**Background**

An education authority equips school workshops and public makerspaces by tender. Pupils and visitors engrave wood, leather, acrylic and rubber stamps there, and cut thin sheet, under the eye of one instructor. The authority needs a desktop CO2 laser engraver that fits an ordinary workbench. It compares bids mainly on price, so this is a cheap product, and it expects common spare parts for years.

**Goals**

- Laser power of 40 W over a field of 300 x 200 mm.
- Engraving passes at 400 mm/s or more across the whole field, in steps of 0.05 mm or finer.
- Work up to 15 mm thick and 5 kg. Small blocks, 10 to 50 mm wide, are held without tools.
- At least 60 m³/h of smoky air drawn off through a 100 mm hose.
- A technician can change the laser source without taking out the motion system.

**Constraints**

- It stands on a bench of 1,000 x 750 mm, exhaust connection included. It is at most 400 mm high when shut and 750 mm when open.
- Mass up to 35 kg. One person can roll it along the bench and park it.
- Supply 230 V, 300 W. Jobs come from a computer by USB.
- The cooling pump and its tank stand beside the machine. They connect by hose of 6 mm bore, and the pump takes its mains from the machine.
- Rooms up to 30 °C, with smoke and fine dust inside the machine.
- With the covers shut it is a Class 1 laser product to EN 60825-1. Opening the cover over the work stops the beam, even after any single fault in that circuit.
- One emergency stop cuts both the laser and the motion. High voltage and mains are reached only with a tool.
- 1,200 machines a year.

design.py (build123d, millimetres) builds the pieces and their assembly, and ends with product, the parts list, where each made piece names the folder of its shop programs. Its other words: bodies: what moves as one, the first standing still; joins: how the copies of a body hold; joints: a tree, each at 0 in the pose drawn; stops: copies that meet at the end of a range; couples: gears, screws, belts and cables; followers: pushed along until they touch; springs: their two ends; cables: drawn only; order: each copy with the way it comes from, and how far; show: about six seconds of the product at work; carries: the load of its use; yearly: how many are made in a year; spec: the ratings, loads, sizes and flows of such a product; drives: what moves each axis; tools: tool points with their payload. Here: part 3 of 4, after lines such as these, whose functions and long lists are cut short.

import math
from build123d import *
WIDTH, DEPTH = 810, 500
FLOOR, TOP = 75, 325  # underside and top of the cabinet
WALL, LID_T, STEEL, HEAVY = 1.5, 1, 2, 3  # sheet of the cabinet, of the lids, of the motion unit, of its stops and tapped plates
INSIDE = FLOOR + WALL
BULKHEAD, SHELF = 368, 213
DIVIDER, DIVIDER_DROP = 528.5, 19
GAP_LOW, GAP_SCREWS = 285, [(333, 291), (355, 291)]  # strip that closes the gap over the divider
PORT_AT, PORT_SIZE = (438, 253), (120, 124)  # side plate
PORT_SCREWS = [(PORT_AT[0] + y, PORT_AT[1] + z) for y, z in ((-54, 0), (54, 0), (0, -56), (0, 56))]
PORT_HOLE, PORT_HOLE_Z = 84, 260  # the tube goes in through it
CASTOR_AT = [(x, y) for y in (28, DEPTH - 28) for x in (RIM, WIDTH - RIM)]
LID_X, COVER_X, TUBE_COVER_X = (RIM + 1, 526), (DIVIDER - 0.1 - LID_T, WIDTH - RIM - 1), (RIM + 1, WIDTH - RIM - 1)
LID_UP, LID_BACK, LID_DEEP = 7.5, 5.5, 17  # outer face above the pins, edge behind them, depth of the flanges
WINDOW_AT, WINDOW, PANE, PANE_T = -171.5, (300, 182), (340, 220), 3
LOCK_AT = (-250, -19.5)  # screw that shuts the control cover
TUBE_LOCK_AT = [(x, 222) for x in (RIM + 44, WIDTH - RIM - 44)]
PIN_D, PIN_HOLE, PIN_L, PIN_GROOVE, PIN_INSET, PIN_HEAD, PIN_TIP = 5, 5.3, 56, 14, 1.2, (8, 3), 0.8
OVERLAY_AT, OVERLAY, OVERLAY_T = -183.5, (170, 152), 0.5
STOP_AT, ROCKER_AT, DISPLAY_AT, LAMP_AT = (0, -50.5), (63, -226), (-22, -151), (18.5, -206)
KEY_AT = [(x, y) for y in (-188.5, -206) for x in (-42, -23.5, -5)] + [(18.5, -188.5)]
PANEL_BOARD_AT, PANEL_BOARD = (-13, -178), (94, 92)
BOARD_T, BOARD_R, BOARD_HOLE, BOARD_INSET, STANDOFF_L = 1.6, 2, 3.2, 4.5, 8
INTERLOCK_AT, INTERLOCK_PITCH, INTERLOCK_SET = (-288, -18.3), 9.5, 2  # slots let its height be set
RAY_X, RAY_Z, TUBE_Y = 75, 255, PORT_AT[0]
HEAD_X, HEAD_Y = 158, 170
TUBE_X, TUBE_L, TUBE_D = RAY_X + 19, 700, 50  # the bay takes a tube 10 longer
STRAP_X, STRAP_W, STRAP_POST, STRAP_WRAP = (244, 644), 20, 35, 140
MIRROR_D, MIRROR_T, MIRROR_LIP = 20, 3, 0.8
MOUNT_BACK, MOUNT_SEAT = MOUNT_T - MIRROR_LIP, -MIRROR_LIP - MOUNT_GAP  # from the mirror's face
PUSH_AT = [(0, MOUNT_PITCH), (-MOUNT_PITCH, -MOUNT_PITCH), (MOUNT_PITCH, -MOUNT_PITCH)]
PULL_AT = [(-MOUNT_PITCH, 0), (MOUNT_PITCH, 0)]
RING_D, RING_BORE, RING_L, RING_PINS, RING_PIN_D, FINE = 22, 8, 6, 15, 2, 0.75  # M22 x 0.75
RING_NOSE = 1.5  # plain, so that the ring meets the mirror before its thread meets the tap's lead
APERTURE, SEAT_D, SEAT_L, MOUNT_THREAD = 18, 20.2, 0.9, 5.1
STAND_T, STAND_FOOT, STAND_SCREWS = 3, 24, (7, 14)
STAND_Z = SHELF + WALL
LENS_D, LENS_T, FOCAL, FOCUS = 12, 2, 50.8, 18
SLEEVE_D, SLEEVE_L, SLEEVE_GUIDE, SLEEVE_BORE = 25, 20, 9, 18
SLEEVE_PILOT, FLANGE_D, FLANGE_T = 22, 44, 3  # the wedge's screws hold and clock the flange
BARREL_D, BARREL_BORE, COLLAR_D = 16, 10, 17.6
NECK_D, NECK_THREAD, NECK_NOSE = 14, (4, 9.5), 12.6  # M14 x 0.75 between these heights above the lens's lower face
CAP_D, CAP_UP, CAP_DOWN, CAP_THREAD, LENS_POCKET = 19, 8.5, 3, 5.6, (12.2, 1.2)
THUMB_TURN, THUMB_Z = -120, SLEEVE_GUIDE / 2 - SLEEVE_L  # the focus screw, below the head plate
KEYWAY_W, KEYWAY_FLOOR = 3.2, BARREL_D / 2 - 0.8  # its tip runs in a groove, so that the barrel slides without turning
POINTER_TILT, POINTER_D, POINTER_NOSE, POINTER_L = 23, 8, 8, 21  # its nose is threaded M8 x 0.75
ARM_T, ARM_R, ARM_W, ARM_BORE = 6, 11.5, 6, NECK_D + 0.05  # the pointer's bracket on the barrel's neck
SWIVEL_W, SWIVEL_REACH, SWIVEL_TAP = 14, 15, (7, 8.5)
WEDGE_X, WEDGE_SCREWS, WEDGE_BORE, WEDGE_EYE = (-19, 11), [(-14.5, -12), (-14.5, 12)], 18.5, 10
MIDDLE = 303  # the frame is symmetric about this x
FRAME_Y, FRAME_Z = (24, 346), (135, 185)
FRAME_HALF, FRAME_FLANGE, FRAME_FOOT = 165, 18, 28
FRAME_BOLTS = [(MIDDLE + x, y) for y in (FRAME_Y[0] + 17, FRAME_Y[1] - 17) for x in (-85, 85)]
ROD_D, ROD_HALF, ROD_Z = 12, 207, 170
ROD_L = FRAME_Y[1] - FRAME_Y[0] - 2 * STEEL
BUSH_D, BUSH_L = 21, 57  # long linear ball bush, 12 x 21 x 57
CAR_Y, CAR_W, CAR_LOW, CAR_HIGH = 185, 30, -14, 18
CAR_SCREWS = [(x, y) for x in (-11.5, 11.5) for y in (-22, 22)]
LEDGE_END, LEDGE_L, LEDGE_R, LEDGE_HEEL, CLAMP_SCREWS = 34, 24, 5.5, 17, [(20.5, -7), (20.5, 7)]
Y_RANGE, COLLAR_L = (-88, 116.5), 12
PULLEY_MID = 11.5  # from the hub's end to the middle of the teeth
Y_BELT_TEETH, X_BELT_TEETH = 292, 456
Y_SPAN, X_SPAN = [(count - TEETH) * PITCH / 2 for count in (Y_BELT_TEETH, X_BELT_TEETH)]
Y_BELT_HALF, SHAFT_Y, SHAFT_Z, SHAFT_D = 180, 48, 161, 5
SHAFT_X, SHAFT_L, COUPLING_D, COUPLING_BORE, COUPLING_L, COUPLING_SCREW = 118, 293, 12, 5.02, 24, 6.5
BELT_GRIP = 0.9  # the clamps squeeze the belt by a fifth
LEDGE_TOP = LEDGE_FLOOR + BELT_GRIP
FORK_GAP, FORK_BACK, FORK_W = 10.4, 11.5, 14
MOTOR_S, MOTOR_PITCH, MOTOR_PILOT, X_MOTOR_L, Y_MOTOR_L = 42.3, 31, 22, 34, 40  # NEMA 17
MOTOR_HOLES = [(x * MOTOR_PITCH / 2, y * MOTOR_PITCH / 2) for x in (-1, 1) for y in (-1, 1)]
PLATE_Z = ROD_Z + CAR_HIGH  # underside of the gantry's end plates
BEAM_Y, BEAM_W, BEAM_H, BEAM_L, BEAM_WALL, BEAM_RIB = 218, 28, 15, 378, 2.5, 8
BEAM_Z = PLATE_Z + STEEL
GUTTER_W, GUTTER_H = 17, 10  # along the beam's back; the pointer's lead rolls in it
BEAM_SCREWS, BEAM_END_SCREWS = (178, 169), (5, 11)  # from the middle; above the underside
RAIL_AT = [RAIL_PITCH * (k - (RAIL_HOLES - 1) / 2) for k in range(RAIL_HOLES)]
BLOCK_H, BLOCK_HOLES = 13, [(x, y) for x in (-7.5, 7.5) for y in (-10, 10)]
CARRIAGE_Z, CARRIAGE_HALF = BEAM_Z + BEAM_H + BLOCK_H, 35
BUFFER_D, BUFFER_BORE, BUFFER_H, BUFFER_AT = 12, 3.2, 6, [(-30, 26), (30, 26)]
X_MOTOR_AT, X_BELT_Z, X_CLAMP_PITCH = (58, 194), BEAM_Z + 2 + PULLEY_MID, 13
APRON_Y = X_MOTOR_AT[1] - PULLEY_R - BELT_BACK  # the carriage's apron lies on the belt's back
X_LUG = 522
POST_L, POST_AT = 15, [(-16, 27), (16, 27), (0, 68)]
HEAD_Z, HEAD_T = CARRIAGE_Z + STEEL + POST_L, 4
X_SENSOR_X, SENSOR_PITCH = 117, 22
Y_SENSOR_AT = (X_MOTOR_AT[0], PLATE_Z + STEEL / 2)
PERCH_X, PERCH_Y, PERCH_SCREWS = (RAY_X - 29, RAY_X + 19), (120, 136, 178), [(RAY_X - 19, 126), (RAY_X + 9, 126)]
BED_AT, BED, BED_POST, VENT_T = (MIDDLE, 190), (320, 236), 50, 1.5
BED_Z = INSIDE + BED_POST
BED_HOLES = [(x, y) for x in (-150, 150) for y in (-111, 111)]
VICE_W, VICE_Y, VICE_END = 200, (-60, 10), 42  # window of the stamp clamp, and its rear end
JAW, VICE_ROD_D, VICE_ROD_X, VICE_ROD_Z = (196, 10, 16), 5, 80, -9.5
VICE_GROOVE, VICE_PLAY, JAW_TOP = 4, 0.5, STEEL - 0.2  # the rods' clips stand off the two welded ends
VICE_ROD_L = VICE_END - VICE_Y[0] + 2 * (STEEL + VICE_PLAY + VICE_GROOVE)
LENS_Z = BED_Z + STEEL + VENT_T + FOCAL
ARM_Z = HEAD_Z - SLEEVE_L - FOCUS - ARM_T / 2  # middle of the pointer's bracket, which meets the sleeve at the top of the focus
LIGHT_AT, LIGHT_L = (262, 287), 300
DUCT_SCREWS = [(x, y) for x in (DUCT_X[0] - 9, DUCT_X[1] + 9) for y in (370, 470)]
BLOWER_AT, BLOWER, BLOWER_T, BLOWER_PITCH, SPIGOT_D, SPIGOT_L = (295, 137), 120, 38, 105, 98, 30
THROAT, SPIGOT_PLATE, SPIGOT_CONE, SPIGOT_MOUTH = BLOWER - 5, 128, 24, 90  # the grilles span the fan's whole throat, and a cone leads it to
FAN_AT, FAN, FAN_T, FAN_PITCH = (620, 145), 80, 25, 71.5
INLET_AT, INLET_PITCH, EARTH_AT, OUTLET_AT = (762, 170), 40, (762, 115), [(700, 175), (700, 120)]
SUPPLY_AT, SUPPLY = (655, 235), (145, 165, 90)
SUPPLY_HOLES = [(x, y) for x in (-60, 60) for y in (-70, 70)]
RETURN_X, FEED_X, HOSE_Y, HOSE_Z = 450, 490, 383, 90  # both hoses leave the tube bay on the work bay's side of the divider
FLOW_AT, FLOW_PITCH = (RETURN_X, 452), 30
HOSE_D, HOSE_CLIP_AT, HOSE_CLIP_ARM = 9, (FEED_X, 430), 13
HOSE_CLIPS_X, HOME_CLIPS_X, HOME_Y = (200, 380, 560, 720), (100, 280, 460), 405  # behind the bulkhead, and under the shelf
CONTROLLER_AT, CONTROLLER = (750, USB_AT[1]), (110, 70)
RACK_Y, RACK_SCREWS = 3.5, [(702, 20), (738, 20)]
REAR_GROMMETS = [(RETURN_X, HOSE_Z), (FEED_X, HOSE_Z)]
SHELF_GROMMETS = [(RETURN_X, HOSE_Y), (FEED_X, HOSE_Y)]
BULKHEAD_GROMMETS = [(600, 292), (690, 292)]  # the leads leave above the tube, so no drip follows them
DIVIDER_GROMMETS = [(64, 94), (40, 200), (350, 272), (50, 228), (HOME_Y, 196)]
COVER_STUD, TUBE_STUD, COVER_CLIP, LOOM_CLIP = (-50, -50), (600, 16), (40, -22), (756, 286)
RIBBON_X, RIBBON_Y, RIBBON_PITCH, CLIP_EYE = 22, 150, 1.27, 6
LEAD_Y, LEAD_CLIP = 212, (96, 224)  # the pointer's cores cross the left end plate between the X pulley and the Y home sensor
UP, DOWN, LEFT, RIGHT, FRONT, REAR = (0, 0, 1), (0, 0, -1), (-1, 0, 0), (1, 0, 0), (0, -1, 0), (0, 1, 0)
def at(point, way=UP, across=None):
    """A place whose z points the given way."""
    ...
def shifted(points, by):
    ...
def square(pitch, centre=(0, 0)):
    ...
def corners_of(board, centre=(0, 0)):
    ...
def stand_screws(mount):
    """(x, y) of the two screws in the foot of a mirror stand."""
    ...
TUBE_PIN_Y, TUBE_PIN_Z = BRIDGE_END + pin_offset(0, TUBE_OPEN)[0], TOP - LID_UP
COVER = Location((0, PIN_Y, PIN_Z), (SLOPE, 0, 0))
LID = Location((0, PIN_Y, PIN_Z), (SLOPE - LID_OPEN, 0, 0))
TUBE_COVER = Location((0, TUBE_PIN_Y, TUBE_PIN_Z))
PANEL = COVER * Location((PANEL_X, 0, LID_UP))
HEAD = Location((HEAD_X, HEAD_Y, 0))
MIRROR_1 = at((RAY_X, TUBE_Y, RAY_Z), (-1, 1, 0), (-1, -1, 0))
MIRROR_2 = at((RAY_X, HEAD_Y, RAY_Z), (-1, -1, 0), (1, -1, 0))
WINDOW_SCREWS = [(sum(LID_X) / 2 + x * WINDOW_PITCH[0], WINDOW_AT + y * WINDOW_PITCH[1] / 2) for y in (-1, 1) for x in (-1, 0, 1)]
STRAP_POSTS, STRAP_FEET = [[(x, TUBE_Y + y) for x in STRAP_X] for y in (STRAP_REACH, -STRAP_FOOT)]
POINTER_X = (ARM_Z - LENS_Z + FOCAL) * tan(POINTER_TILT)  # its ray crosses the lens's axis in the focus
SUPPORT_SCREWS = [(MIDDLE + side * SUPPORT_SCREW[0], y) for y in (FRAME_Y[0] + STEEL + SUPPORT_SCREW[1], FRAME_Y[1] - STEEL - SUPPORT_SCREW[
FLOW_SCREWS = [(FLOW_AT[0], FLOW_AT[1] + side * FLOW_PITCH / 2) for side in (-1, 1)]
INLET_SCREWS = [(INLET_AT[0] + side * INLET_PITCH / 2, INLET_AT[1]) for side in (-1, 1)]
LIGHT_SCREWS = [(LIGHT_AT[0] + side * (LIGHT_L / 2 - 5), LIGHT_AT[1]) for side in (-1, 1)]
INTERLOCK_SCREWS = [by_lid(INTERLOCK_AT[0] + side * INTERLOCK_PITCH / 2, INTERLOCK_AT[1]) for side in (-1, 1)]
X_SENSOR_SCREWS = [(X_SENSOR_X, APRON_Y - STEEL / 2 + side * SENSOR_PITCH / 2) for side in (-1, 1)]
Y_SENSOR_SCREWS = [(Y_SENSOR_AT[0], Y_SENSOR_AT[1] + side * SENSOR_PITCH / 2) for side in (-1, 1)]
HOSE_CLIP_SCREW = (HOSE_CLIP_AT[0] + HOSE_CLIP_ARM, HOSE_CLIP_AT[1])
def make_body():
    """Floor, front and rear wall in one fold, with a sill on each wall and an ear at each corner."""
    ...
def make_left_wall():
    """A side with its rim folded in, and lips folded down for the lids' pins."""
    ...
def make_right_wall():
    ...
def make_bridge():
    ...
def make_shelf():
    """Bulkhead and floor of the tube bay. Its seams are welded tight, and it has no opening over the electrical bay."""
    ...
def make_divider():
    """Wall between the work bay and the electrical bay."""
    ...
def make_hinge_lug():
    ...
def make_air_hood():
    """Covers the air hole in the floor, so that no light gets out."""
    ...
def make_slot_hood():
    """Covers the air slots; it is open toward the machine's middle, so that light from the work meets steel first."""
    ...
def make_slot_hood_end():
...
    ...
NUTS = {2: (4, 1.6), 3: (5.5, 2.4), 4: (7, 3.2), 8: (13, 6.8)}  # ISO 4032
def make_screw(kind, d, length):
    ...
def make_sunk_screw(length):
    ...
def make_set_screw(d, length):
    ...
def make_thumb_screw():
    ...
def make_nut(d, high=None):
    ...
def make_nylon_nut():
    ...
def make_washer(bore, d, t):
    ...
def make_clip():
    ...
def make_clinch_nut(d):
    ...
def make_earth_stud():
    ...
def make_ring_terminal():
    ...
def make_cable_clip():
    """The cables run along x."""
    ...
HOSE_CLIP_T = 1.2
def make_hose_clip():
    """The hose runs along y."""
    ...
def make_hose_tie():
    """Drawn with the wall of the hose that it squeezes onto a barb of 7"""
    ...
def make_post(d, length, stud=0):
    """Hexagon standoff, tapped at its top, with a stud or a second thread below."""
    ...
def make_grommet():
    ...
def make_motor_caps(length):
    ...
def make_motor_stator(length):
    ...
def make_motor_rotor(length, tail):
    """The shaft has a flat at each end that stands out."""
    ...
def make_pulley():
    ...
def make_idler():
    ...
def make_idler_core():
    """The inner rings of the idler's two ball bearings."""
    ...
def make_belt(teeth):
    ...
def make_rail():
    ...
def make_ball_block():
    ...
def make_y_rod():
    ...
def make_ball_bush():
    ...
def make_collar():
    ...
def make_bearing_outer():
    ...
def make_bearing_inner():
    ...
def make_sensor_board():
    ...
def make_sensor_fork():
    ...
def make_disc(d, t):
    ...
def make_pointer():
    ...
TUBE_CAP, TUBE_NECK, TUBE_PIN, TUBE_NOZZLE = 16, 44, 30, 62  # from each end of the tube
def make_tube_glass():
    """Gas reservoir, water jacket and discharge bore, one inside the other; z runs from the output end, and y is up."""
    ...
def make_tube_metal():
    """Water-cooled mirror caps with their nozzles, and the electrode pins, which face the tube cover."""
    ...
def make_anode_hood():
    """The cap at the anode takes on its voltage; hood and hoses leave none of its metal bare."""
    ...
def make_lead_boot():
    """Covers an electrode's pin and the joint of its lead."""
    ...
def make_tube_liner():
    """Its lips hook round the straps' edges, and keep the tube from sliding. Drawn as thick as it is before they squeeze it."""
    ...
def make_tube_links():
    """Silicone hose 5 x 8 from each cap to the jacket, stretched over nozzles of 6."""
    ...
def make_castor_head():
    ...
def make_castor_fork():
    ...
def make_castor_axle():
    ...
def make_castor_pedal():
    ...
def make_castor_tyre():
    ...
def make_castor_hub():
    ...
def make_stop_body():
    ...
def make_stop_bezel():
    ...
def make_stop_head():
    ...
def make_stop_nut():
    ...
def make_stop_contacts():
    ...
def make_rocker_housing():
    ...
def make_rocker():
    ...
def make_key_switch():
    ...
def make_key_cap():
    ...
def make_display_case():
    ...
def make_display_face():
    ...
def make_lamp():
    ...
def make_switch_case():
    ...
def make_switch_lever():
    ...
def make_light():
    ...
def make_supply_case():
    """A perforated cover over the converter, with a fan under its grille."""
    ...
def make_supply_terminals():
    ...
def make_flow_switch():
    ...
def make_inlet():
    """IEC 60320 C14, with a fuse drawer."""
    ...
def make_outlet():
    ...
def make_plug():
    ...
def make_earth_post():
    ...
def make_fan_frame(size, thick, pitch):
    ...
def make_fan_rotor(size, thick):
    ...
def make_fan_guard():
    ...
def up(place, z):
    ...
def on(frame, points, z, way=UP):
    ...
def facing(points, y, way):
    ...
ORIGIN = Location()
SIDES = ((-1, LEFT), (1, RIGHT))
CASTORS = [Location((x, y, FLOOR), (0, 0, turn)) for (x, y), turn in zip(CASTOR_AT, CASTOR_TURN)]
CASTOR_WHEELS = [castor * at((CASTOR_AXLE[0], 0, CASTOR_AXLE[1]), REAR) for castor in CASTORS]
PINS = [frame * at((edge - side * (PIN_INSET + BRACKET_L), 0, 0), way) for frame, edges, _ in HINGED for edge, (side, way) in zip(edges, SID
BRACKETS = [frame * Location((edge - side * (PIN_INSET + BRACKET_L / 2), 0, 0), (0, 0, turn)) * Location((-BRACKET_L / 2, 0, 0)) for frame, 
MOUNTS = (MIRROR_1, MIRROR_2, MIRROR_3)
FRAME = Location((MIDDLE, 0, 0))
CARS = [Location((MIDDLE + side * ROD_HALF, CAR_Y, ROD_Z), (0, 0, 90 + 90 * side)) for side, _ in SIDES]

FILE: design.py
COLLARS = [at((MIDDLE - ROD_HALF, y, ROD_Z), REAR, UP) for y in (CAR_Y + Y_RANGE[0] - BUSH_L / 2 - COLLAR_L, CAR_Y + Y_RANGE[1] + BUSH_L / 2)]
Y_MOTOR = at((MIDDLE + FRAME_HALF, SHAFT_Y, SHAFT_Z), RIGHT, FRONT)
X_MOTOR = Location((*X_MOTOR_AT, PLATE_Z))
PULLEYS = [at((MIDDLE + side * (Y_BELT_HALF - PULLEY_MID), SHAFT_Y, SHAFT_Z), way, FRONT) for side, way in SIDES] + [Location((*X_MOTOR_AT, X_BELT_Z - PULLEY_MID))]
IDLERS = [at((MIDDLE + side * Y_BELT_HALF, SHAFT_Y + Y_SPAN, SHAFT_Z), way) for side, way in SIDES] + [Location((X_MOTOR_AT[0] + X_SPAN, X_MOTOR_AT[1], X_BELT_Z))]
TENSIONERS = [at((MIDDLE + side * Y_BELT_HALF, FRAME_Y[1], SHAFT_Z), REAR) for side, _ in SIDES] + [at((X_LUG, X_MOTOR_AT[1], X_BELT_Z), RIGHT)]
COUPLING = at((SHAFT_X + SHAFT_L + 0.5, SHAFT_Y, SHAFT_Z), RIGHT, UP)
BEARING = at((MIDDLE - FRAME_HALF, SHAFT_Y, SHAFT_Z), RIGHT)
SENSORS = [at((Y_SENSOR_AT[0], FRAME_Y[1] - STEEL, Y_SENSOR_AT[1]), FRONT), Location((X_SENSOR_X, APRON_Y - STEEL / 2, BEAM_Z))]
BEAM = Location((MIDDLE, BEAM_Y, BEAM_Z))
SLEEVE = HEAD * Location((0, 0, HEAD_Z), (0, 0, THUMB_TURN))
ARM = up(HEAD, ARM_Z)
SWIVEL = ARM * Location((POINTER_X, 0, 0), (0, POINTER_TILT, 0))
POINTER = up(SWIVEL, ARM_T / 2)
TUBE = at((TUBE_X, TUBE_Y, RAY_Z), RIGHT)
BED_PLACE = Location((*BED_AT, BED_Z))
VICE_RODS = [BED_PLACE * at((side * VICE_ROD_X, (VICE_Y[0] + VICE_END) / 2, VICE_ROD_Z), REAR) for side, _ in SIDES]
STOP = PANEL * Location(STOP_AT)
ROCKER = PANEL * Location((*ROCKER_AT, OVERLAY_T), (0, 0, 90))
PANEL_PARTS = up(PANEL, -STANDOFF_L)
INTERLOCK = COVER * at((DIVIDER, *INTERLOCK_AT), LEFT, FRONT)
LOCKS = [COVER * at((COVER_X[0], *LOCK_AT), LEFT), *facing(TUBE_LOCK_AT, DEPTH + LID_T, REAR)]
BLOWER_PLACE, FAN_PLACE = at((BLOWER_AT[0], DEPTH + BLOWER_T, BLOWER_AT[1]), FRONT), at((FAN_AT[0], DEPTH - WALL, FAN_AT[1]), FRONT)
SPIGOT_PLACE = at((BLOWER_AT[0], DEPTH + BLOWER_T, BLOWER_AT[1]), REAR)
SUPPLY_PLACE = Location((*SUPPLY_AT, INSIDE))
CONTROLLER_PLACE = at((CONTROLLER_AT[0], RACK_Y + STANDOFF_L, CONTROLLER_AT[1]), REAR)
STUDS = [PANEL * at((*COVER_STUD, -LID_T), DOWN, REAR), TUBE_COVER * at((*TUBE_STUD, LID_UP - LID_T), DOWN)]
EARTH_SEAT = at((EARTH_AT[0], DEPTH - WALL, EARTH_AT[1]), FRONT)
# the mains earth has a nut of its own; the leads to supply, outlets and covers lie under a second
TERMINALS = [up(stud, 1) for stud in STUDS] + [EARTH_SEAT * Location((0, 0, z), (0, 0, turn)) for z, turn in ((0.5, 90), (4.5, 270), (5.3, 180), (6.1, 0))]
FAN_NUTS = on(FAN_PLACE, square(FAN_PITCH), FAN_T)
TERMINALS += [up(FAN_NUTS[3], 0.5)]  # earths the bay fan's frame and, by its screw, the guard
OUTLETS = [at((x, DEPTH, z), REAR, LEFT) for x, z in OUTLET_AT]
HOSE_TIES = [at((x, y, z), REAR, LEFT) for x, y, z in ((TUBE_X + TUBE_CAP / 2, TUBE_Y - 22, RAY_Z), (TUBE_X + TUBE_L - TUBE_CAP / 2, TUBE_Y - 22, RAY_Z),
                                                       (FLOW_AT[0], FLOW_AT[1] - 32, HOSE_Z), (FLOW_AT[0], FLOW_AT[1] + 32, HOSE_Z))]
CLINCHED = {  # nuts M4, by the sheet that they are pressed into
    "Shelf-1": on(ORIGIN, STRAP_POSTS + STRAP_FEET, SHELF, DOWN),
    "Body-1": facing(square(BLOWER_PITCH, BLOWER_AT), DEPTH - WALL, FRONT),
    **{f"Frame support-{k + 1}": on(ORIGIN, SUPPORT_SCREWS[2 * k:2 * k + 2], INSIDE + STEEL) + on(ORIGIN, FRAME_BOLTS[2 * k:2 * k + 2], FRAME_Z[0] - STEEL, DOWN) for k in (0, 1)},
    **{f"Idler fork-{k}": [place * at((FORK_BACK, 0, 0), LEFT)] for k, place in enumerate(IDLERS, 1)},
}
SHEET_NUTS = {  # nuts M3
    "Body-1": facing(INLET_SCREWS, DEPTH - WALL, FRONT),
    "Right wall-1": [at((WIDTH - WALL, y, z), LEFT) for y, z in PORT_SCREWS],
    "Divider-1": [at((DIVIDER + WALL, y, z), RIGHT) for y, z in GAP_SCREWS],
    "Shelf-1": facing(LIGHT_SCREWS, BULKHEAD + WALL, REAR) + on(ORIGIN, stand_screws(MIRROR_1), SHELF, DOWN),
    "Duct-1": on(ORIGIN, DUCT_SCREWS, INSIDE + WALL),
    "Rack-1": on(ORIGIN, RACK_SCREWS, INSIDE + WALL),
    "Rear member-1": facing(Y_SENSOR_SCREWS, FRAME_Y[1], REAR),
    "Left end plate-1": on(ORIGIN, X_SENSOR_SCREWS + PERCH_SCREWS, PLATE_Z, DOWN),
    "Mirror perch-1": on(ORIGIN, stand_screws(MIRROR_2), STAND_Z - STEEL, DOWN),
    "X carriage-1": on(HEAD, POST_AT + BUFFER_AT, CARRIAGE_Z, DOWN),
}
CLIPS = [at((LOOM_CLIP[0], BULKHEAD, LOOM_CLIP[1]), FRONT), PANEL * at((*COVER_CLIP, -LID_T), DOWN), at((RIBBON_X, RIBBON_Y, INSIDE), UP, REAR),
         at((X_MOTOR_AT[0] - MOTOR_S / 2, X_MOTOR_AT[1], PLATE_Z - X_MOTOR_L / 2), LEFT), BEAM * at((0, (BEAM_W + GUTTER_W) / 2, BEAM_WALL)), HEAD * at((0, 54, HEAD_Z), DOWN),
         *facing([(x, RAY_Z + 1.5) for x in HOSE_CLIPS_X], BULKHEAD + WALL, REAR), *on(ORIGIN, [(x, HOME_Y) for x in HOME_CLIPS_X], SHELF, DOWN),
         at((*LEAD_CLIP, BEAM_Z), UP, REAR)]
GROMMETS = (facing(REAR_GROMMETS, DEPTH - WALL, REAR) + on(ORIGIN, SHELF_GROMMETS, SHELF) + facing(BULKHEAD_GROMMETS, BULKHEAD + WALL, FRONT)
            + [at((DIVIDER, y, z), RIGHT) for y, z in DIVIDER_GROMMETS])

if __name__ == "__main__":
    pan_3x5, pan_3x6, pan_3x8, pan_3x10, pan_3x12 = [make_screw("ISO7045", 3, length) for length in (5, 6, 8, 10, 12)]
    pan_4x8, pan_4x12, pan_4x35, pan_4x45 = [make_screw("ISO7045", 4, length) for length in (8, 12, 35, 45)]
    cap_3x6, cap_3x8, cap_3x20 = [make_screw("ISO4762", 3, length) for length in (6, 8, 20)]
    cap_2x10, cap_4x8, cap_4x16 = make_screw("ISO4762", 2, 10), make_screw("ISO4762", 4, 8), make_screw("ISO4762", 4, 16)
    button_4x8, button_4x12, button_4x18 = [make_screw("ISO7380", 4, length) for length in (8, 12, 18)]
    button_5x12, sunk_3x8 = make_screw("ISO7380", 5, 12), make_sunk_screw(8)
    set_3x4, set_3x5, set_6x8 = make_set_screw(3, 4), make_set_screw(3, 5), make_set_screw(6, 8)
    nut_2, nut_3, nut_4, nut_8, washer_8, clip = make_nut(2), make_nut(3), make_nut(4), make_nylon_nut(), make_washer(8.4, 24, 2), make_clip()
    earth_stud, terminal, boot, tie = make_earth_stud(), make_ring_terminal(), make_lead_boot(), make_hose_tie()
    clinch_nut, standoff, grommet = make_clinch_nut(4), make_washer(3, 4.2, STANDOFF_L), make_grommet()
    sheet_nut, spacer, cable_clip = make_clinch_nut(3), make_washer(4.3, 7, 2 * STRAP_EAR), make_cable_clip()
    bed_post, head_post, strap_post = make_post(4, BED_POST), make_post(3, POST_L, 5), make_post(4, STRAP_POST, 6)
    castor_head, castor_fork, castor_axle, castor_pedal, castor_tyre, castor_hub = make_castor_head(), make_castor_fork(), make_castor_axle(), make_castor_pedal(), make_castor_tyre(), make_castor_hub()
    bracket, pin, pin_spring, gusset, support = make_pin_bracket(), make_hinge_pin(), make_pin_spring(), make_cover_gusset(), make_frame_support()

    y_rod, y_carriage, ball_bush, y_clamp, collar, y_belt = make_y_rod(), make_y_carriage(), make_ball_bush(), make_y_belt_clamp(), make_collar(), make_belt(Y_BELT_TEETH)
    pulley, idler, idler_core, fork, sensor_board, sensor_fork = make_pulley(), make_idler(), make_idler_core(), make_idler_fork(), make_sensor_board(), make_sensor_fork()
    beam_stop, buffer, stand, mirror_plate, ring, mirror_spring = make_beam_stop(), make_buffer(), make_mirror_stand(), make_mirror_plate(), make_mirror_ring(), make_mirror_spring()
    mirror_disc, strap, liner, outlet, key_switch, key_cap = make_disc(MIRROR_D, MIRROR_T), make_tube_strap(), make_tube_liner(), make_outlet(), make_key_switch(), make_key_cap()
    vice_end, vice_rod, vice_spring, vice_guide = make_vice_end(), make_vice_rod(), make_vice_spring(), make_vice_guide()
    strap_stand, earth_washer, plate_washer = make_strap_stand(), make_washer(4.3, 8, 0.5), make_washer(3.2, 6, 0.4)

    assembly = Compound(children=[
        ORIGIN * make_body(),  # Body-1
        ORIGIN * make_left_wall(),  # Left wall-1
        ORIGIN * make_right_wall(),  # Right wall-1
        ORIGIN * make_bridge(),  # Bridge-1
        ORIGIN * make_shelf(),  # Shelf-1
        ORIGIN * make_divider(),  # Divider-1
        ORIGIN * make_hinge_lug(),  # Hinge lug-1
        ORIGIN * make_air_hood(),  # Air hood-1
        ORIGIN * make_slot_hood(),  # Slot hood-1
        ORIGIN * make_slot_hood_end(),  # Slot hood end-1
        ORIGIN * make_gap_strip(),  # Gap strip-1
        *[at((DIVIDER - WALL, y, z), LEFT) * pan_3x6 for y, z in GAP_SCREWS],  # Gap screw
        at((WIDTH, *PORT_AT), RIGHT) * make_side_plate(),  # Side plate-1
        at((WIDTH, TUBE_Y, PORT_HOLE_Z), LEFT) * make_insulator(),  # Insulator-1
        *[at((WIDTH + WALL, y, z), RIGHT) * plate_washer for y, z in PORT_SCREWS],  # Side plate washer
        *[at((WIDTH + WALL + 0.4, y, z), RIGHT) * pan_3x6 for y, z in PORT_SCREWS],  # Side plate screw
        *[place * clinch_nut for places in CLINCHED.values() for place in places],  # Clinch nut
        *[place * sheet_nut for places in SHEET_NUTS.values() for place in places],  # Sheet nut
        *[place * grommet for place in GROMMETS],  # Grommet

        *[place * castor_head for place in CASTORS],  # Castor head
        *[place * castor_fork for place in CASTORS],  # Castor fork
        *[place * castor_axle for place in CASTORS],  # Castor axle
        *[place * castor_pedal for place in CASTORS[:2]],  # Castor pedal
        *[place * castor_tyre for place in CASTOR_WHEELS],  # Castor tyre
        *[place * castor_hub for place in CASTOR_WHEELS],  # Castor hub
        *[place * washer_8 for place in on(ORIGIN, CASTOR_AT, INSIDE)],  # Castor washer
        *[place * nut_8 for place in on(ORIGIN, CASTOR_AT, INSIDE + 2)],  # Castor nut

        LID * make_work_lid(),  # Work lid-1
        LID * Location((sum(LID_X) / 2, WINDOW_AT, LID_UP - LID_T - PANE_T)) * make_window(),  # Window-1
        *[place * pan_4x12 for place in on(LID, WINDOW_SCREWS, LID_UP)],  # Window screw
        *[place * nut_4 for place in on(LID, WINDOW_SCREWS, LID_UP - LID_T - PANE_T, DOWN)],  # Window nut
        COVER * make_control_cover(),  # Control cover-1
        TUBE_COVER * make_tube_cover(),  # Tube cover-1
        *[TUBE_COVER * Location((x, DEPTH - TUBE_PIN_Y, LID_UP - 3)) * gusset for x in (TUBE_COVER_X[0] + LID_T, TUBE_COVER_X[1] - 2 * LID_T)],  # Cover gusset
        *[place * bracket for place in BRACKETS],  # Pin bracket
        *[place * pin for place in PINS],  # Hinge pin
        *[up(place, LID_T) * pin_spring for place in PINS],  # Pin spring
        *[up(place, PIN_GROOVE) * clip for place in PINS],  # Pin clip
        *[place * pan_3x6 for place in LOCKS],  # Lock screw
        *[place * sheet_nut for place in (COVER * at((DIVIDER + WALL, *LOCK_AT), RIGHT), *facing(TUBE_LOCK_AT, DEPTH - WALL, FRONT))],  # Lock nut
        INTERLOCK * make_switch_case(),  # Lid switch-1
        INTERLOCK * make_switch_lever(),  # Lid switch lever-1
        *[place * cap_2x10 for place in on(INTERLOCK, [(side * INTERLOCK_PITCH / 2, 0) for side, _ in SIDES], 6.4)],  # Lid switch screw
        *[at((DIVIDER + WALL, y, z), RIGHT) * nut_2 for y, z in INTERLOCK_SCREWS],  # Lid switch nut

        PANEL * make_overlay(),  # Overlay-1
        *[place * standoff for place in on(PANEL, corners_of(PANEL_BOARD, PANEL_BOARD_AT), 0, DOWN)],  # Panel standoff
        PANEL_PARTS * Location((*PANEL_BOARD_AT, -BOARD_T)) * make_panel_board(),  # Panel board-1
        *[place * pan_3x6 for place in on(PANEL_PARTS, corners_of(PANEL_BOARD, PANEL_BOARD_AT), -BOARD_T, DOWN)],  # Panel screw
        *[place * key_switch for place in on(PANEL_PARTS, KEY_AT, 0)],  # Key switch
        *[place * key_cap for place in on(PANEL_PARTS, KEY_AT, 0)],  # Key cap
        PANEL_PARTS * Location(DISPLAY_AT) * make_display_case(),  # Display-1
        PANEL_PARTS * Location(DISPLAY_AT) * make_display_face(),  # Display face-1
        PANEL_PARTS * Location(LAMP_AT) * make_lamp(),  # Lamp-1
        STOP * make_stop_body(),  # Stop body-1
        STOP * make_stop_bezel(),  # Stop bezel-1
        STOP * make_stop_head(),  # Stop head-1
        STOP * make_stop_nut(),  # Stop nut-1
        STOP * make_stop_contacts(),  # Stop contacts-1
        ROCKER * make_rocker_housing(),  # Rocker housing-1
        ROCKER * Location((0, 0, 1.1), (0, -8, 0)) * make_rocker(),  # Rocker-1

        Location((MIDDLE, FRAME_Y[0] + STEEL, INSIDE)) * support,  # Frame support-1
        Location((MIDDLE, FRAME_Y[1] - STEEL, INSIDE), (0, 0, 180)) * support,  # Frame support-2
        *[place * pan_4x8 for place in on(ORIGIN, SUPPORT_SCREWS, FLOOR, DOWN)],  # Support screw
        FRAME * make_front_member(),  # Front member-1
        FRAME * make_rear_member(),  # Rear member-1
        FRAME * make_left_member(),  # Left member-1
        FRAME * make_right_member(),  # Right member-1
        *[place * cap_4x8 for place in on(ORIGIN, FRAME_BOLTS, FRAME_Z[0] + STEEL)],  # Frame screw
        *[at((MIDDLE + side * ROD_HALF, FRAME_Y[0] + STEEL, ROD_Z), REAR) * y_rod for side, _ in SIDES],  # Y rod
        *[at((MIDDLE + side * ROD_HALF, y, ROD_Z), way) * button_5x12 for y, way in zip(FRAME_Y, (FRONT, REAR)) for side, _ in SIDES],  # Rod screw
        *[place * collar for place in COLLARS],  # Stop collar
        *[place * at((ROD_D / 2 + 8, 0, COLLAR_L / 2), RIGHT) * set_6x8 for place in COLLARS],  # Collar screw
        *[place * y_carriage for place in CARS],  # Y carriage
        *[place * at((0, 0, 0), REAR) * ball_bush for place in CARS],  # Ball bush
        *[up(place, LEDGE_TOP) * y_clamp for place in CARS],  # Y belt clamp
        *[place * cap_3x8 for car in CARS for place in on(car, CLAMP_SCREWS, LEDGE_TOP + STEEL)],  # Y clamp screw
        Y_MOTOR * make_motor_caps(Y_MOTOR_L),  # Y motor caps-1
        Y_MOTOR * make_motor_stator(Y_MOTOR_L),  # Y motor stator-1
        Y_MOTOR * make_motor_rotor(Y_MOTOR_L, 16),  # Y motor rotor-1
        *[place * cap_3x6 for motor in (Y_MOTOR, X_MOTOR) for place in on(motor, MOTOR_HOLES, STEEL)],  # Motor screw
        at((SHAFT_X, SHAFT_Y, SHAFT_Z), RIGHT) * make_cross_shaft(),  # Cross shaft-1
        COUPLING * make_coupling(),  # Coupling-1
        *[COUPLING * at((r + 4, 0, z), RIGHT) * set_3x4 for r, z in ((SHAFT_D / 2, -COUPLING_SCREW), (2, COUPLING_SCREW))],  # Coupling screw
        BEARING * make_bearing_outer(),  # Bearing outer-1
        BEARING * make_bearing_inner(),  # Bearing inner-1
        *[place * pulley for place in PULLEYS],  # Pulley
        *[place * at((r + 5, 0, 3.5), RIGHT) * set_3x5 for place, r in zip(PULLEYS, (SHAFT_D / 2, 2, 2))],  # Pulley screw
        *[place * idler for place in IDLERS],  # Idler
        *[place * idler_core for place in IDLERS],  # Idler core
        *[place * fork for place in IDLERS],  # Idler fork
        *[up(place, FORK_GAP / 2 + STEEL) * button_4x18 for place in IDLERS],  # Idler axle
        *[place * at((0, 0, -FORK_GAP / 2 - STEEL), DOWN) * nut_4 for place in IDLERS],  # Idler nut
        *[place * button_4x12 for place in TENSIONERS],  # Tension screw
        *[up(place, -STEEL - NUTS[4][1]) * nut_4 for place in TENSIONERS],  # Tension nut
        *[at((MIDDLE + side * Y_BELT_HALF, SHAFT_Y, SHAFT_Z), RIGHT) * y_belt for side, _ in SIDES],  # Y belt
        *[place * sensor_board for place in SENSORS],  # Home sensor
        *[place * sensor_fork for place in SENSORS],  # Home sensor fork
        *[place * pan_3x6 for sensor in SENSORS for place in on(sensor, [(0, side * SENSOR_PITCH / 2) for side, _ in SIDES], BOARD_T)],  # Sensor screw

        Location((0, 0, PLATE_Z)) * make_left_end_plate(),  # Left end plate-1
        Location((0, 0, PLATE_Z)) * make_right_end_plate(),  # Right end plate-1
        *[place * cap_3x8 for car in CARS for place in on(car, CAR_SCREWS, CAR_HIGH + STEEL)],  # End plate screw
        BEAM * make_beam(),  # Beam-1
        *[BEAM * at((side * x, 0, -STEEL), DOWN) * button_4x8 for side, _ in SIDES for x in BEAM_SCREWS],  # Beam screw
        *[BEAM * Location((side * (BEAM_L + HEAVY) / 2 - HEAVY / 2, 0, 0)) * beam_stop for side, _ in SIDES],  # Beam stop
        *[BEAM * at((side * (BEAM_L / 2 + HEAVY), 0, z), way) * pan_3x8 for side, way in SIDES for z in BEAM_END_SCREWS],  # Beam stop screw
        up(BEAM, BEAM_H) * make_rail(),  # Rail-1
        *[BEAM * Location((x, 0, BEAM_H + 3.5)) * cap_3x8 for x in RAIL_AT],  # Rail screw
        X_MOTOR * make_motor_caps(X_MOTOR_L),  # X motor caps-1
        X_MOTOR * make_motor_stator(X_MOTOR_L),  # X motor stator-1
        X_MOTOR * make_motor_rotor(X_MOTOR_L, 0),  # X motor rotor-1
        Location((*X_MOTOR_AT, X_BELT_Z)) * make_belt(X_BELT_TEETH),  # X belt-1
        Location((0, 0, BEAM_Z)) * make_mirror_perch(),  # Mirror perch-1
        *[place * pan_3x6 for place in on(ORIGIN, PERCH_SCREWS, BEAM_Z + STEEL)],  # Perch screw

        Location((HEAD_X, BEAM_Y, BEAM_Z + BEAM_H)) * make_ball_block(),  # Ball block-1
        up(HEAD, CARRIAGE_Z) * make_x_carriage(),  # X carriage-1
        *[place * pan_3x5 for place in on(HEAD, shifted(BLOCK_HOLES, (0, BEAM_Y - HEAD_Y)), CARRIAGE_Z + STEEL)],  # Block screw
        at((HEAD_X, APRON_Y + BELT_GRIP, X_BELT_Z), REAR) * make_x_belt_clamp(),  # X belt clamp-1
        *[at((HEAD_X, APRON_Y - STEEL, X_BELT_Z + side * X_CLAMP_PITCH / 2), FRONT) * pan_3x6 for side, _ in SIDES],  # X clamp screw
        *[place * buffer for place in on(HEAD, BUFFER_AT, CARRIAGE_Z + STEEL)],  # Buffer
        *[place * pan_3x10 for place in on(HEAD, BUFFER_AT, CARRIAGE_Z + STEEL + BUFFER_H)],  # Buffer screw
        *[place * head_post for place in on(HEAD, POST_AT, CARRIAGE_Z + STEEL)],  # Head post
        up(HEAD, HEAD_Z) * make_head_plate(),  # Head plate-1
        *[place * pan_3x10 for place in on(HEAD, POST_AT, HEAD_Z + HEAD_T)],  # Head screw
        up(HEAD, RAY_Z) * make_wedge(),  # Wedge-1
        *[place * pan_3x12 for place in on(HEAD, WEDGE_SCREWS, HEAD_Z - FLANGE_T, DOWN)],  # Wedge screw
        SLEEVE * make_sleeve(),  # Sleeve-1
        SLEEVE * at((KEYWAY_FLOOR + 10, 0, THUMB_Z), RIGHT) * make_thumb_screw(),  # Focus screw-1
        up(SLEEVE, LENS_Z - HEAD_Z) * make_barrel(),  # Barrel-1
        up(HEAD, LENS_Z) * make_disc(LENS_D, LENS_T),  # Lens-1
        up(HEAD, LENS_Z) * make_lens_cap(),  # Lens cap-1
        ARM * make_pointer_bracket(),  # Pointer bracket-1
        ARM * at((-NECK_D / 2 - 5, 0, 0), LEFT) * set_3x5,  # Bracket screw-1
        SWIVEL * make_pointer_swivel(),  # Pointer swivel-1
        ARM * at((POINTER_X, -SWIVEL_REACH - ARM_W, 0), FRONT) * pan_3x12,  # Pointer screw-1
        POINTER * make_pointer(),  # Pointer-1

        *[place * stand for place in MOUNTS[:2]],  # Mirror stand
        *[place * pan_3x8 for mount in MOUNTS[:2] for place in on(ORIGIN, stand_screws(mount), STAND_Z + STAND_T)],  # Stand screw
        *[place * mirror_plate for place in MOUNTS],  # Mirror plate
        *[place * mirror_disc for place in MOUNTS],  # Mirror
        *[up(place, MIRROR_T) * ring for place in MOUNTS],  # Mirror ring
        *[place * cap_3x20 for mount in MOUNTS for place in on(mount, PUSH_AT, MOUNT_SEAT + 20)],  # Adjuster
        *[place * nut_3 for mount in MOUNTS for place in on(mount, PUSH_AT, MOUNT_BACK)],  # Adjuster nut
        *[place * mirror_spring for mount in MOUNTS for place in on(mount, PULL_AT, MOUNT_BACK)],  # Mirror spring
        *[place * cap_3x20 for mount in MOUNTS for place in on(mount, PULL_AT, MOUNT_BACK + SPRINGS["mirror"][4])],  # Spring screw

        TUBE * make_tube_glass(),  # Laser tube-1
        TUBE * make_tube_metal(),  # Tube caps-1
        TUBE * make_tube_links(),  # Tube links-1
        TUBE * make_anode_hood(),  # Anode hood-1
        *[up(TUBE, z) * boot for z in (TUBE_PIN, TUBE_L - TUBE_PIN)],  # Lead boot
        *[place * tie for place in HOSE_TIES],  # Hose tie
        Location((*HOSE_CLIP_AT, INSIDE)) * make_hose_clip(),  # Hose clip-1
        at((*HOSE_CLIP_SCREW, FLOOR), DOWN) * pan_4x8,  # Hose clip screw-1
        Location((*HOSE_CLIP_SCREW, INSIDE + 2 * HOSE_CLIP_T)) * nut_4,  # Hose clip nut-1
        *[at((x, TUBE_Y, RAY_Z), RIGHT) * liner for x in STRAP_X],  # Tube liner
        *[Location((x, TUBE_Y, RAY_Z), (0, turn, 0)) * strap for turn in (180, 0) for x in STRAP_X],  # Tube strap
        *[Location((x, TUBE_Y, STAND_Z)) * strap_stand for x in STRAP_X],  # Strap stand
        *[place * pan_4x8 for place in on(ORIGIN, STRAP_FEET, STAND_Z + WALL)],  # Strap stand screw
        *[place * strap_post for place in on(ORIGIN, STRAP_POSTS, STAND_Z + WALL)],  # Strap post
        *[place * spacer for place in on(ORIGIN, STRAP_POSTS, RAY_Z - STRAP_EAR)],  # Strap spacer
        *[place * cap_4x16 for place in on(ORIGIN, STRAP_POSTS, RAY_Z + STRAP_EAR + WALL)],  # Strap screw

        BED_PLACE * make_bed(),  # Bed-1
        up(BED_PLACE, STEEL) * make_vented_plate(),  # Vented plate-1
        *[place * bed_post for place in on(BED_PLACE, BED_HOLES, -BED_POST)],  # Bed post
        *[place * button_4x8 for place in on(BED_PLACE, BED_HOLES, STEEL)],  # Bed screw
        *[place * pan_4x8 for place in on(BED_PLACE, BED_HOLES, FLOOR - BED_Z, DOWN)],  # Post screw
        BED_PLACE * Location((0, VICE_Y[0], 0), (0, 0, 180)) * vice_end,  # Vice end-1
        BED_PLACE * Location((0, VICE_END, 0)) * vice_end,  # Vice end-2
        BED_PLACE * Location((0, VICE_Y[0], 0)) * make_vice_jaw(),  # Vice jaw-1
        *[BED_PLACE * at((side * VICE_ROD_X, VICE_Y[0], VICE_ROD_Z), REAR) * vice_guide for side, _ in SIDES],  # Vice guide
        *[place * vice_rod for place in VICE_RODS],  # Vice rod
        *[BED_PLACE * at((side * VICE_ROD_X, VICE_Y[0] + JAW[1], VICE_ROD_Z), REAR) * vice_spring for side, _ in SIDES],  # Vice spring
        *[rod * at((0, 0, way[2] * (VICE_ROD_L / 2 - VICE_GROOVE)), way, REAR if way == UP else FRONT) * clip for rod in VICE_RODS for way in (DOWN, UP)],  # Vice clip

        ORIGIN * make_duct(),  # Duct-1
        *[place * pan_3x6 for place in on(ORIGIN, DUCT_SCREWS, FLOOR, DOWN)],  # Duct screw
        BLOWER_PLACE * make_fan_frame(BLOWER, BLOWER_T, BLOWER_PITCH),  # Exhaust fan-1
        BLOWER_PLACE * make_fan_rotor(BLOWER, BLOWER_T),  # Exhaust fan rotor-1
        SPIGOT_PLACE * make_spigot_plate(),  # Spigot plate-1
        SPIGOT_PLACE * at((0, 0, WALL + SPIGOT_CONE + SPIGOT_L), DOWN) * make_spigot(),  # Spigot-1
        *[place * pan_4x45 for place in on(SPIGOT_PLACE, square(BLOWER_PITCH), WALL)],  # Exhaust screw
        FAN_PLACE * make_fan_frame(FAN, FAN_T, FAN_PITCH),  # Bay fan-1
        FAN_PLACE * make_fan_rotor(FAN, FAN_T),  # Bay fan rotor-1
        at((FAN_AT[0], DEPTH, FAN_AT[1]), REAR) * make_fan_guard(),  # Fan guard-1
        *[place * pan_4x35 for place in facing(square(FAN_PITCH, FAN_AT), DEPTH + 1.5, REAR)],  # Fan screw
        *[place * nut_4 for place in (*FAN_NUTS[:3], up(TERMINALS[6], 0.8))],  # Fan nut
        SUPPLY_PLACE * make_supply_case(),  # Laser supply-1
        SUPPLY_PLACE * make_supply_terminals(),  # Supply terminals-1
        *[place * make_screw("ISO7045", 4, 6) for place in on(SUPPLY_PLACE, SUPPLY_HOLES, -WALL, DOWN)],  # Supply screw
        ORIGIN * make_rack(),  # Rack-1
        *[place * pan_3x6 for place in on(ORIGIN, RACK_SCREWS, FLOOR, DOWN)],  # Rack screw
        *[place * standoff for place in on(CONTROLLER_PLACE, corners_of(CONTROLLER), -STANDOFF_L)],  # Rack standoff
        CONTROLLER_PLACE * make_controller(),  # Controller-1
        *[place * pan_3x6 for place in on(CONTROLLER_PLACE, corners_of(CONTROLLER), BOARD_T)],  # Controller screw
        Location((*FLOW_AT, INSIDE)) * make_flow_switch(),  # Flow switch-1
        *[place * pan_3x6 for place in on(ORIGIN, FLOW_SCREWS, FLOOR, DOWN)],  # Flow switch screw
        at((INLET_AT[0], DEPTH, INLET_AT[1]), REAR, LEFT) * make_inlet(),  # Mains inlet-1
        *[place * sunk_3x8 for place in facing(INLET_SCREWS, DEPTH + 3, REAR)],  # Inlet screw
        *[place * outlet for place in OUTLETS],  # Outlet
        OUTLETS[0] * make_plug(),  # Fan plug-1
        at((EARTH_AT[0], DEPTH, EARTH_AT[1]), REAR) * make_earth_post(),  # Earth post-1
        *[place * earth_washer for place in (EARTH_SEAT, FAN_NUTS[3])],  # Earth washer
        *[place * earth_stud for place in STUDS],  # Earth stud
        *[place * terminal for place in TERMINALS],  # Ring terminal

        *[up(TERMINALS[k], 0.8) * nut_4 for k in (0, 1, 2, 5)],  # Earth nut
        *[place * cable_clip for place in CLIPS],  # Cable clip
        at((LIGHT_AT[0], BULKHEAD, LIGHT_AT[1]), FRONT) * make_light(),  # Light bar-1
        *[place * pan_3x6 for place in facing(LIGHT_SCREWS, BULKHEAD - 2, FRONT)],  # Light screw
    ])


# ---------------------------------------------------------------- product
def made(name, material, finish, **more):
    return {name: {"folder": name.lower().replace(" ", "_"), "material": material, "finish": finish, **more}}


def standard(size, *names, **more):
    return {name: {"bought": size, **more} for name in names}


def unit(sold_as, *parts):
    """The pieces of one bought unit: name, material, finish, grams and, where it has any, threads."""
    return {p[0]: {"bought": sold_as, "material": p[1], "finish": p[2], "grams": p[3], **({"threads": p[4]} if len(p) > 4 else {})} for p in parts}


def thread(male, d, start, end, pitch=None, centres=((0, 0),)):
    return [{"male": male, "d": d, "pitch": pitch or {2: 0.4, 3: 0.5, 4: 0.7, 5: 0.8, 8: 1.25}[d], "from": [x, y, start], "to": [x, y, end]} for x, y in centres]


def radial(d, inner, outer, z):
    return [{"male": False, "d": d, "pitch": {3: 0.5, 6: 1}[d], "from": [outer, 0, z], "to": [inner, 0, z]}]


def motor(axis, sold_as, grams):
    return unit(sold_as, (f"{axis} motor caps", "die-cast aluminium", "aluminium", 53, thread(False, 3, 0, -4.5, centres=MOTOR_HOLES)),
                (f"{axis} motor stator", "laminated steel", "black paint", grams), (f"{axis} motor rotor", "stainless steel 303", "ground steel", 60))


BLUE, WHITE, BLACK, GOLD, ZINC = "#3c6ec8 paint", "#e4e4e6 paint", "black paint", "gold anodised", "zinc steel"
DC01, BENT_AL, CUT_AL = "steel DC01", "aluminium 5052-H32", "aluminium 6061-T6"

pieces = {
    **{k: v for name in ("Body", "Left wall", "Right wall", "Bridge", "Shelf", "Divider", "Hinge lug", "Air hood", "Slot hood", "Slot hood end", "Side plate", "Frame support", "Spigot plate", "Spigot") for k, v in made(name, DC01, BLUE).items()},
    **{k: v for name in ("Work lid", "Control cover", "Tube cover", "Cover gusset", "Pin bracket") for k, v in made(name, DC01, WHITE).items()},
    **{k: v for name in ("Front member", "Rear member", "Left member", "Right member", "Left end plate", "Right end plate", "X carriage", "Mirror perch") for k, v in made(name, DC01, BLACK).items()},
    **{k: v for name in ("Gap strip", "Rack", "Idler fork", "Y belt clamp", "X belt clamp", "Beam stop", "Tube strap", "Strap stand") for k, v in made(name, DC01, ZINC).items()},
    **{k: v for name in ("Bed", "Vented plate", "Vice end") for k, v in made(name, BENT_AL, "aluminium").items()},
    **made("Mirror stand", BENT_AL, GOLD),
    **made("Pointer bracket", CUT_AL, GOLD),
    **made("Pointer swivel", CUT_AL, GOLD, threads=thread(False, POINTER_D, ARM_T / 2, -ARM_T / 2, FINE)),
    **made("Insulator", "phenolic laminate", "#b8a860 plastic"),
    **made("Vice guide", "brass C260", "brass"),
    **made("Duct", "galvanised steel DX51D", ZINC),
    **made("Window", "acrylic", "clear"),
    **made("Overlay", "PET", "#aab6bc plastic"),
    **made("Hinge pin", "bolt steel 23MnB4", ZINC),
    **made("Vice rod", "stainless steel 303", "stainless steel"),
    **made("Cross shaft", "stainless steel 303", "ground steel"),
    **{k: v for name in ("Pin spring", "Mirror spring", "Vice spring") for k, v in made(name, "stainless steel 304", "stainless steel").items()},
    **made("Coupling", "brass C360", "brass"),
    **made("Y carriage", "aluminium 6063-T6", "black anodised"),
    **made("Vice jaw", CUT_AL, "aluminium"),
    **made("Beam", "aluminium 6063-T6", "black anodised"),
    **made("Buffer", "acetal (POM)", "white plastic"),
    **made("Wedge", "aluminium 6063-T6", GOLD),
    **made("Head plate", CUT_AL, GOLD),
    **made("Sleeve", CUT_AL, GOLD, threads=radial(3, BARREL_D / 2, SLEEVE_D / 2, THUMB_Z)),
    **made("Barrel", CUT_AL, GOLD, threads=thread(True, NECK_D, *NECK_THREAD, FINE)),
    **made("Lens cap", CUT_AL, GOLD, threads=thread(False, NECK_D, CAP_UP, CAP_UP - CAP_THREAD, FINE)),
    **made("Mirror plate", CUT_AL, GOLD, threads=thread(False, RING_D, MOUNT_BACK, MOUNT_BACK - MOUNT_THREAD, FINE) + thread(False, 3, MOUNT_BACK, -MIRROR_LIP, centres=PUSH_AT)),
    **made("Mirror ring", "brass C360", "brass", threads=thread(True, RING_D, RING_NOSE, RING_L, FINE)),
    **made("Controller", "FR4", "green plastic"),
    **made("Panel board", "FR4", "green plastic"),

    **standard("ISO7045 M3x5", "Block screw"),
    **standard("ISO7045 M3x6", "Gap screw", "Side plate screw", "Panel screw", "Sensor screw", "Perch screw", "X clamp screw", "Lock screw", "Duct screw", "Rack screw",
               "Controller screw", "Flow switch screw", "Light screw"),
    **standard("ISO7045 M3x8", "Stand screw", "Beam stop screw"),
    **standard("ISO7045 M3x10", "Buffer screw", "Head screw"),
    **standard("ISO7045 M3x12", "Wedge screw", "Pointer screw"),
    **standard("ISO7045 M4x6", "Supply screw"),
    **standard("ISO7045 M4x8", "Support screw", "Post screw", "Hose clip screw", "Strap stand screw"),
    **standard("ISO7045 M4x12", "Window screw"),
    **standard("ISO7045 M4x35", "Fan screw"),
    **standard("ISO7045 M4x45", "Exhaust screw"),
    **standard("ISO4762 M2x10", "Lid switch screw"),
    **standard("ISO4762 M3x6", "Motor screw"),
    **standard("ISO4762 M3x8", "Y clamp screw", "End plate screw", "Rail screw"),
    **standard("ISO4762 M3x20", "Adjuster", "Spring screw", finish="nickel"),
    **standard("ISO4762 M4x8", "Frame screw"),
    **standard("ISO4762 M4x16", "Strap screw"),
    **standard("ISO7380 M4x8", "Beam screw", "Bed screw"),
    **standard("ISO7380 M4x12", "Tension screw"),
    **standard("ISO7380 M4x18", "Idler axle"),
    **standard("ISO7380 M5x12", "Rod screw"),
    **standard("ISO10642 M3x8", "Inlet screw"),
    **standard("ISO4026 M3x4", "Coupling screw"),
    **standard("ISO4026 M3x5", "Pulley screw", "Bracket screw"),
    **standard("ISO4026 M6x8", "Collar screw"),
    **standard("ISO4032 M2", "Lid switch nut"),
    **standard("ISO4032 M3", "Adjuster nut", finish="brass"),
    **standard("ISO4032 M4", "Window nut", "Tension nut", "Fan nut", "Earth nut", "Idler nut", "Hose clip nut"),
    **standard("ISO7040 M8", "Castor nut"),
    **standard("DIN6799 3.2", "Pin clip", "Vice clip"),
    **standard("CLINCH M3", "Lock nut", "Sheet nut"),
    **standard("CLINCH M4", "Clinch nut"),
    **standard("STANDOFF M3x8", "Panel standoff", "Rack standoff"),

    **unit("knurled thumb screw DIN 653 M3 x 10", ("Focus screw", "brass", "brass", 2.6, thread(True, 3, 0, -10))),
    **unit("hexagon standoff M4 x 50, female both ends", ("Bed post", "brass", "nickel", 16, thread(False, 4, 0, 12) + thread(False, 4, BED_POST, BED_POST - 12))),
    **unit("hexagon standoff M4 x 35, male and female", ("Strap post", "brass", "nickel", 10, thread(True, 4, 0, -6) + thread(False, 4, STRAP_POST, STRAP_POST - 12))),
    **unit("hexagon standoff M3 x 15, male and female", ("Head post", "brass", "brass", 3, thread(True, 3, 0, -5) + thread(False, 3, POST_L, POST_L - 9))),
    **unit("self-adhesive EPDM sponge channel for a band of 20, floor 4 thick", ("Tube liner", "foam", "black rubber", 3)),
    **unit("large washer ISO7093 M8, 24 x 2", ("Castor washer", "mild steel", ZINC, 6.2)),
    **unit("serrated lock washer DIN 6798 A, M4, 8 x 0.5", ("Earth washer", "spring steel", ZINC, 0.15)),
    **unit("serrated lock washer DIN 6798 A, M3, 6 x 0.4", ("Side plate washer", "spring steel", ZINC, 0.07)),  # bites through the coat, and earths the plate
    **unit("silicone boot for a high-voltage joint, 40 kV, 12 x 16", ("Lead boot", "silicone", "white rubber", 2)),
    "Hose clip": {"bought": "nylon P-clip 9 mm, 10 wide, M4", "material": "pa6", "finish": "black plastic", "grams": 0.8, "flexible": True},
    "Hose tie": {"bought": "cable tie 2.5 x 100, nylon, 80 N", "material": "pa66", "finish": "white plastic", "grams": 0.3, "flexible": True},
    **unit("moulded mains plug with earth pin, 230 V 10 A", ("Fan plug", "pvc", "black plastic", 28)),
    **unit("spacer sleeve 4.3 x 7 x 5", ("Strap spacer", "aluminium", "aluminium", 0.3)),
    **unit("earth weld stud M4 x 10, flange 7", ("Earth stud", "mild steel", "copper plated steel", 1.2, thread(True, 4, 1, 10))),
    **unit("crimp ring terminal M4 for 1.5 mm2", ("Ring terminal", "copper", "tin", 0.7)),
    **unit("self-adhesive cable clip, eye 13 x 9", ("Cable clip", "pa66", "black plastic", 0.8)),
    **unit("rubber grommet, hole 14, bore 10, panel 1.5", ("Grommet", "rubber", "black rubber", 1)),
    **unit("swivel castor 50 x 24, 75 high, stem M8 x 15, 40 kg, the front pair with brake", ("Castor head", "mild steel", "black paint", 34, thread(True, 8, 0, 15)), ("Castor fork", "mild steel", "black paint", 72),
           ("Castor axle", "mild steel", ZINC, 9), ("Castor pedal", "pa6", "black plastic", 12), ("Castor tyre", "polyurethane", "black plastic", 26), ("Castor hub", "pa6", "light grey plastic", 14)),
    **motor("X", "NEMA 17 stepper motor, 42 x 34, 0.9 deg, 1.3 A, 0.26 N m", 107),
    **motor("Y", "NEMA 17 stepper motor, 42 x 40, 0.9 deg, double shaft, 1.3 A, 0.42 N m", 167),
    **unit("timing pulley MXL, 20 teeth, 6.35 mm belt, bore 5", ("Pulley", "aluminium 6061", "aluminium", 6, radial(3, 2.5, 8, 3.5))),
    **unit("toothed idler MXL, 20 teeth, on two ball bearings, bore 4", ("Idler", "aluminium 6061", "aluminium", 3), ("Idler core", "bearing steel", "ground steel", 3)),
    "X belt": {"bought": f"timing belt MXL, 6.35 wide, endless, {X_BELT_TEETH} teeth", "material": "rubber", "finish": "black rubber", "grams": 7, "flexible": True},
    "Y belt": {"bought": f"timing belt MXL, 6.35 wide, endless, {Y_BELT_TEETH} teeth", "material": "rubber", "finish": "black rubber", "grams": 4.5, "flexible": True},
    **unit("profile rail and carriage miniature 12, standard, 350 long, 2.84 kN", ("Rail", "bearing steel", "ground steel", 228),
           ("Ball block", "bearing steel", "ground steel", 34, thread(False, 3, BLOCK_H, BLOCK_H - 3.5, centres=BLOCK_HOLES))),
    **unit("hardened chromed shaft 12 h6 x 318, ends tapped M5", ("Y rod", "hardened shaft steel", "chrome", 278, thread(False, 5, 0, 14) + thread(False, 5, ROD_L, ROD_L - 14))),
    **unit("linear ball bearing LM12LUU, 12 x 21 x 57, 657 N", ("Ball bush", "bearing steel", "ground steel", 80)),
    **unit("shaft collar DIN 705 A, 12 x 22 x 12", ("Stop collar", "free-cutting steel", ZINC, 24, radial(6, ROD_D / 2, 11, COLLAR_L / 2))),
    **unit("flanged ball bearing F695ZZ, 5 x 13 x 4", ("Bearing outer", "bearing steel", "ground steel", 2), ("Bearing inner", "bearing steel", "ground steel", 0.8)),
    **unit("slotted optical end stop 5 V, slot 5", ("Home sensor", "FR4", "#1f9a6a plastic", 1.2), ("Home sensor fork", "pbt", "black plastic", 0.6)),
    **unit("molybdenum laser mirror 20 x 3", ("Mirror", "molybdenum", "chrome", 9.6)),
    **unit("ZnSe focusing lens 12, focal length 50.8", ("Lens", "glass", "#e0b030 plastic", 1.2)),
    **unit("red pointer laser module 5 V 5 mW, nose M8 x 0.75", ("Pointer", "brass", "brass", 11, thread(True, POINTER_D, 0, -POINTER_NOSE, FINE))),
    **unit("sealed CO2 laser tube 40 W, 50 x 700, water cooled, with a 40 kV hood on its anode end", ("Laser tube", "glass", "clear", 720), ("Tube caps", "aluminium", "aluminium", 60),
           ("Tube links", "silicone", "white rubber", 4), ("Anode hood", "silicone", "white rubber", 12)),
    **unit("CO2 laser power supply 230 V 300 W, 26 kV 20 mA, with 24 V 1 A and 5 V 1 A outputs",
           ("Laser supply", "aluminium", "#2a86c8 paint", 1450, thread(False, 4, 0, 6, centres=SUPPLY_HOLES)), ("Supply terminals", "pa66", "green plastic", 25)),
    **unit("mains axial fan 120 x 120 x 38, 230 V 20 W, 160 m3/h", ("Exhaust fan", "die-cast aluminium", "black paint", 341), ("Exhaust fan rotor", "pa6", "dark grey plastic", 209)),
    **unit("mains axial fan 80 x 80 x 25, 230 V 12 W, 30 m3/h", ("Bay fan", "die-cast aluminium", "black paint", 160), ("Bay fan rotor", "pa6", "dark grey plastic", 90)),
    **unit("wire finger guard for an 80 mm fan", ("Fan guard", "mild steel", "chrome", 20)),
    **unit("water flow switch, reed contact 0.5 A, barbs 7", ("Flow switch", "pa66", "black plastic", 30, thread(False, 3, 0, 6, centres=[(0, side * FLOW_PITCH / 2) for side, _ in SIDES]))),
    **unit("IEC appliance inlet C14, 10 A, with 5 A fuse, screwed, 4.8 mm tabs", ("Mains inlet", "pa6", "black plastic", 18)),
    **unit("snap-in mains outlet 230 V 10 A, cut-out 34 x 34", ("Outlet", "pc", "white plastic", 22)),
    **unit("earth binding post 4 mm, M4 stud, 16 A", ("Earth post", "brass", "red plastic", 9, thread(True, 4, 0, -14))),
    **unit("LED light bar 24 V 3 W, 300 long", ("Light bar", "pc", "#c8ccd8 plastic", 40)),
    **unit("lid microswitch 20 x 10 with a lever of 16, 5 A, solder tags", ("Lid switch", "pbt", "black plastic", 1.6), ("Lid switch lever", "stainless steel 301", "stainless steel", 0.15)),
    **unit("emergency stop button 22 mm, 42 mm head, twist release, 2 NC, 240 V 10 A", ("Stop body", "pa6", "black plastic", 12, thread(True, 22, -0.5, -14, 1.5)), ("Stop bezel", "aluminium", "aluminium", 5),
           ("Stop head", "pa6", "red plastic", 14), ("Stop nut", "pa6", "grey plastic", 4, thread(False, 22, -LID_T, -LID_T - 6, 1.5)), ("Stop contacts", "pa6", "grey plastic", 28)),
    **unit("red lit mains rocker switch, 2-pole, 16 A 230 V, snap-in 28.5 x 22", ("Rocker housing", "pa66", "black plastic", 11.2), ("Rocker", "pc", "red plastic", 3.8)),
    **unit("tact switch 12 x 12, 50 mA, with round cap", ("Key switch", "pa66", "black plastic", 1), ("Key cap", "abs", "#4a78c0 plastic", 0.5)),
    **unit("LED display, three digits of seven segments, common cathode, 40 x 21", ("Display", "abs", "dark grey plastic", 5), ("Display face", "epoxy", "#a8a8b0 plastic", 1)),
    **unit("LED 3 mm, red, on a spacer", ("Lamp", "epoxy", "dark grey plastic", 0.3)),
}


def of(name, first=1, last=None):
    """Names of the copies first to last."""
    return [f"{name}-{k}" for k in range(first, (last or first) + 1)]


def one(*names):
    return [f"{name}-1" for name in names]


def point(place, x=0, y=0, z=0):
    return [round(v, 3) for v in (place * Location((x, y, z))).position]


def toward(place, way=UP):
    return point(Location((0, 0, 0), place.orientation), *way)


def clinched(host):
    """Names and places of the nuts that are pressed into a sheet."""
    return {f"{name}-{k}": place for name, table in (("Clinch nut", CLINCHED), ("Sheet nut", SHEET_NUTS))
            for k, (sheet, place) in enumerate([(sheet, place) for sheet, places in table.items() for place in places], 1) if sheet == host}
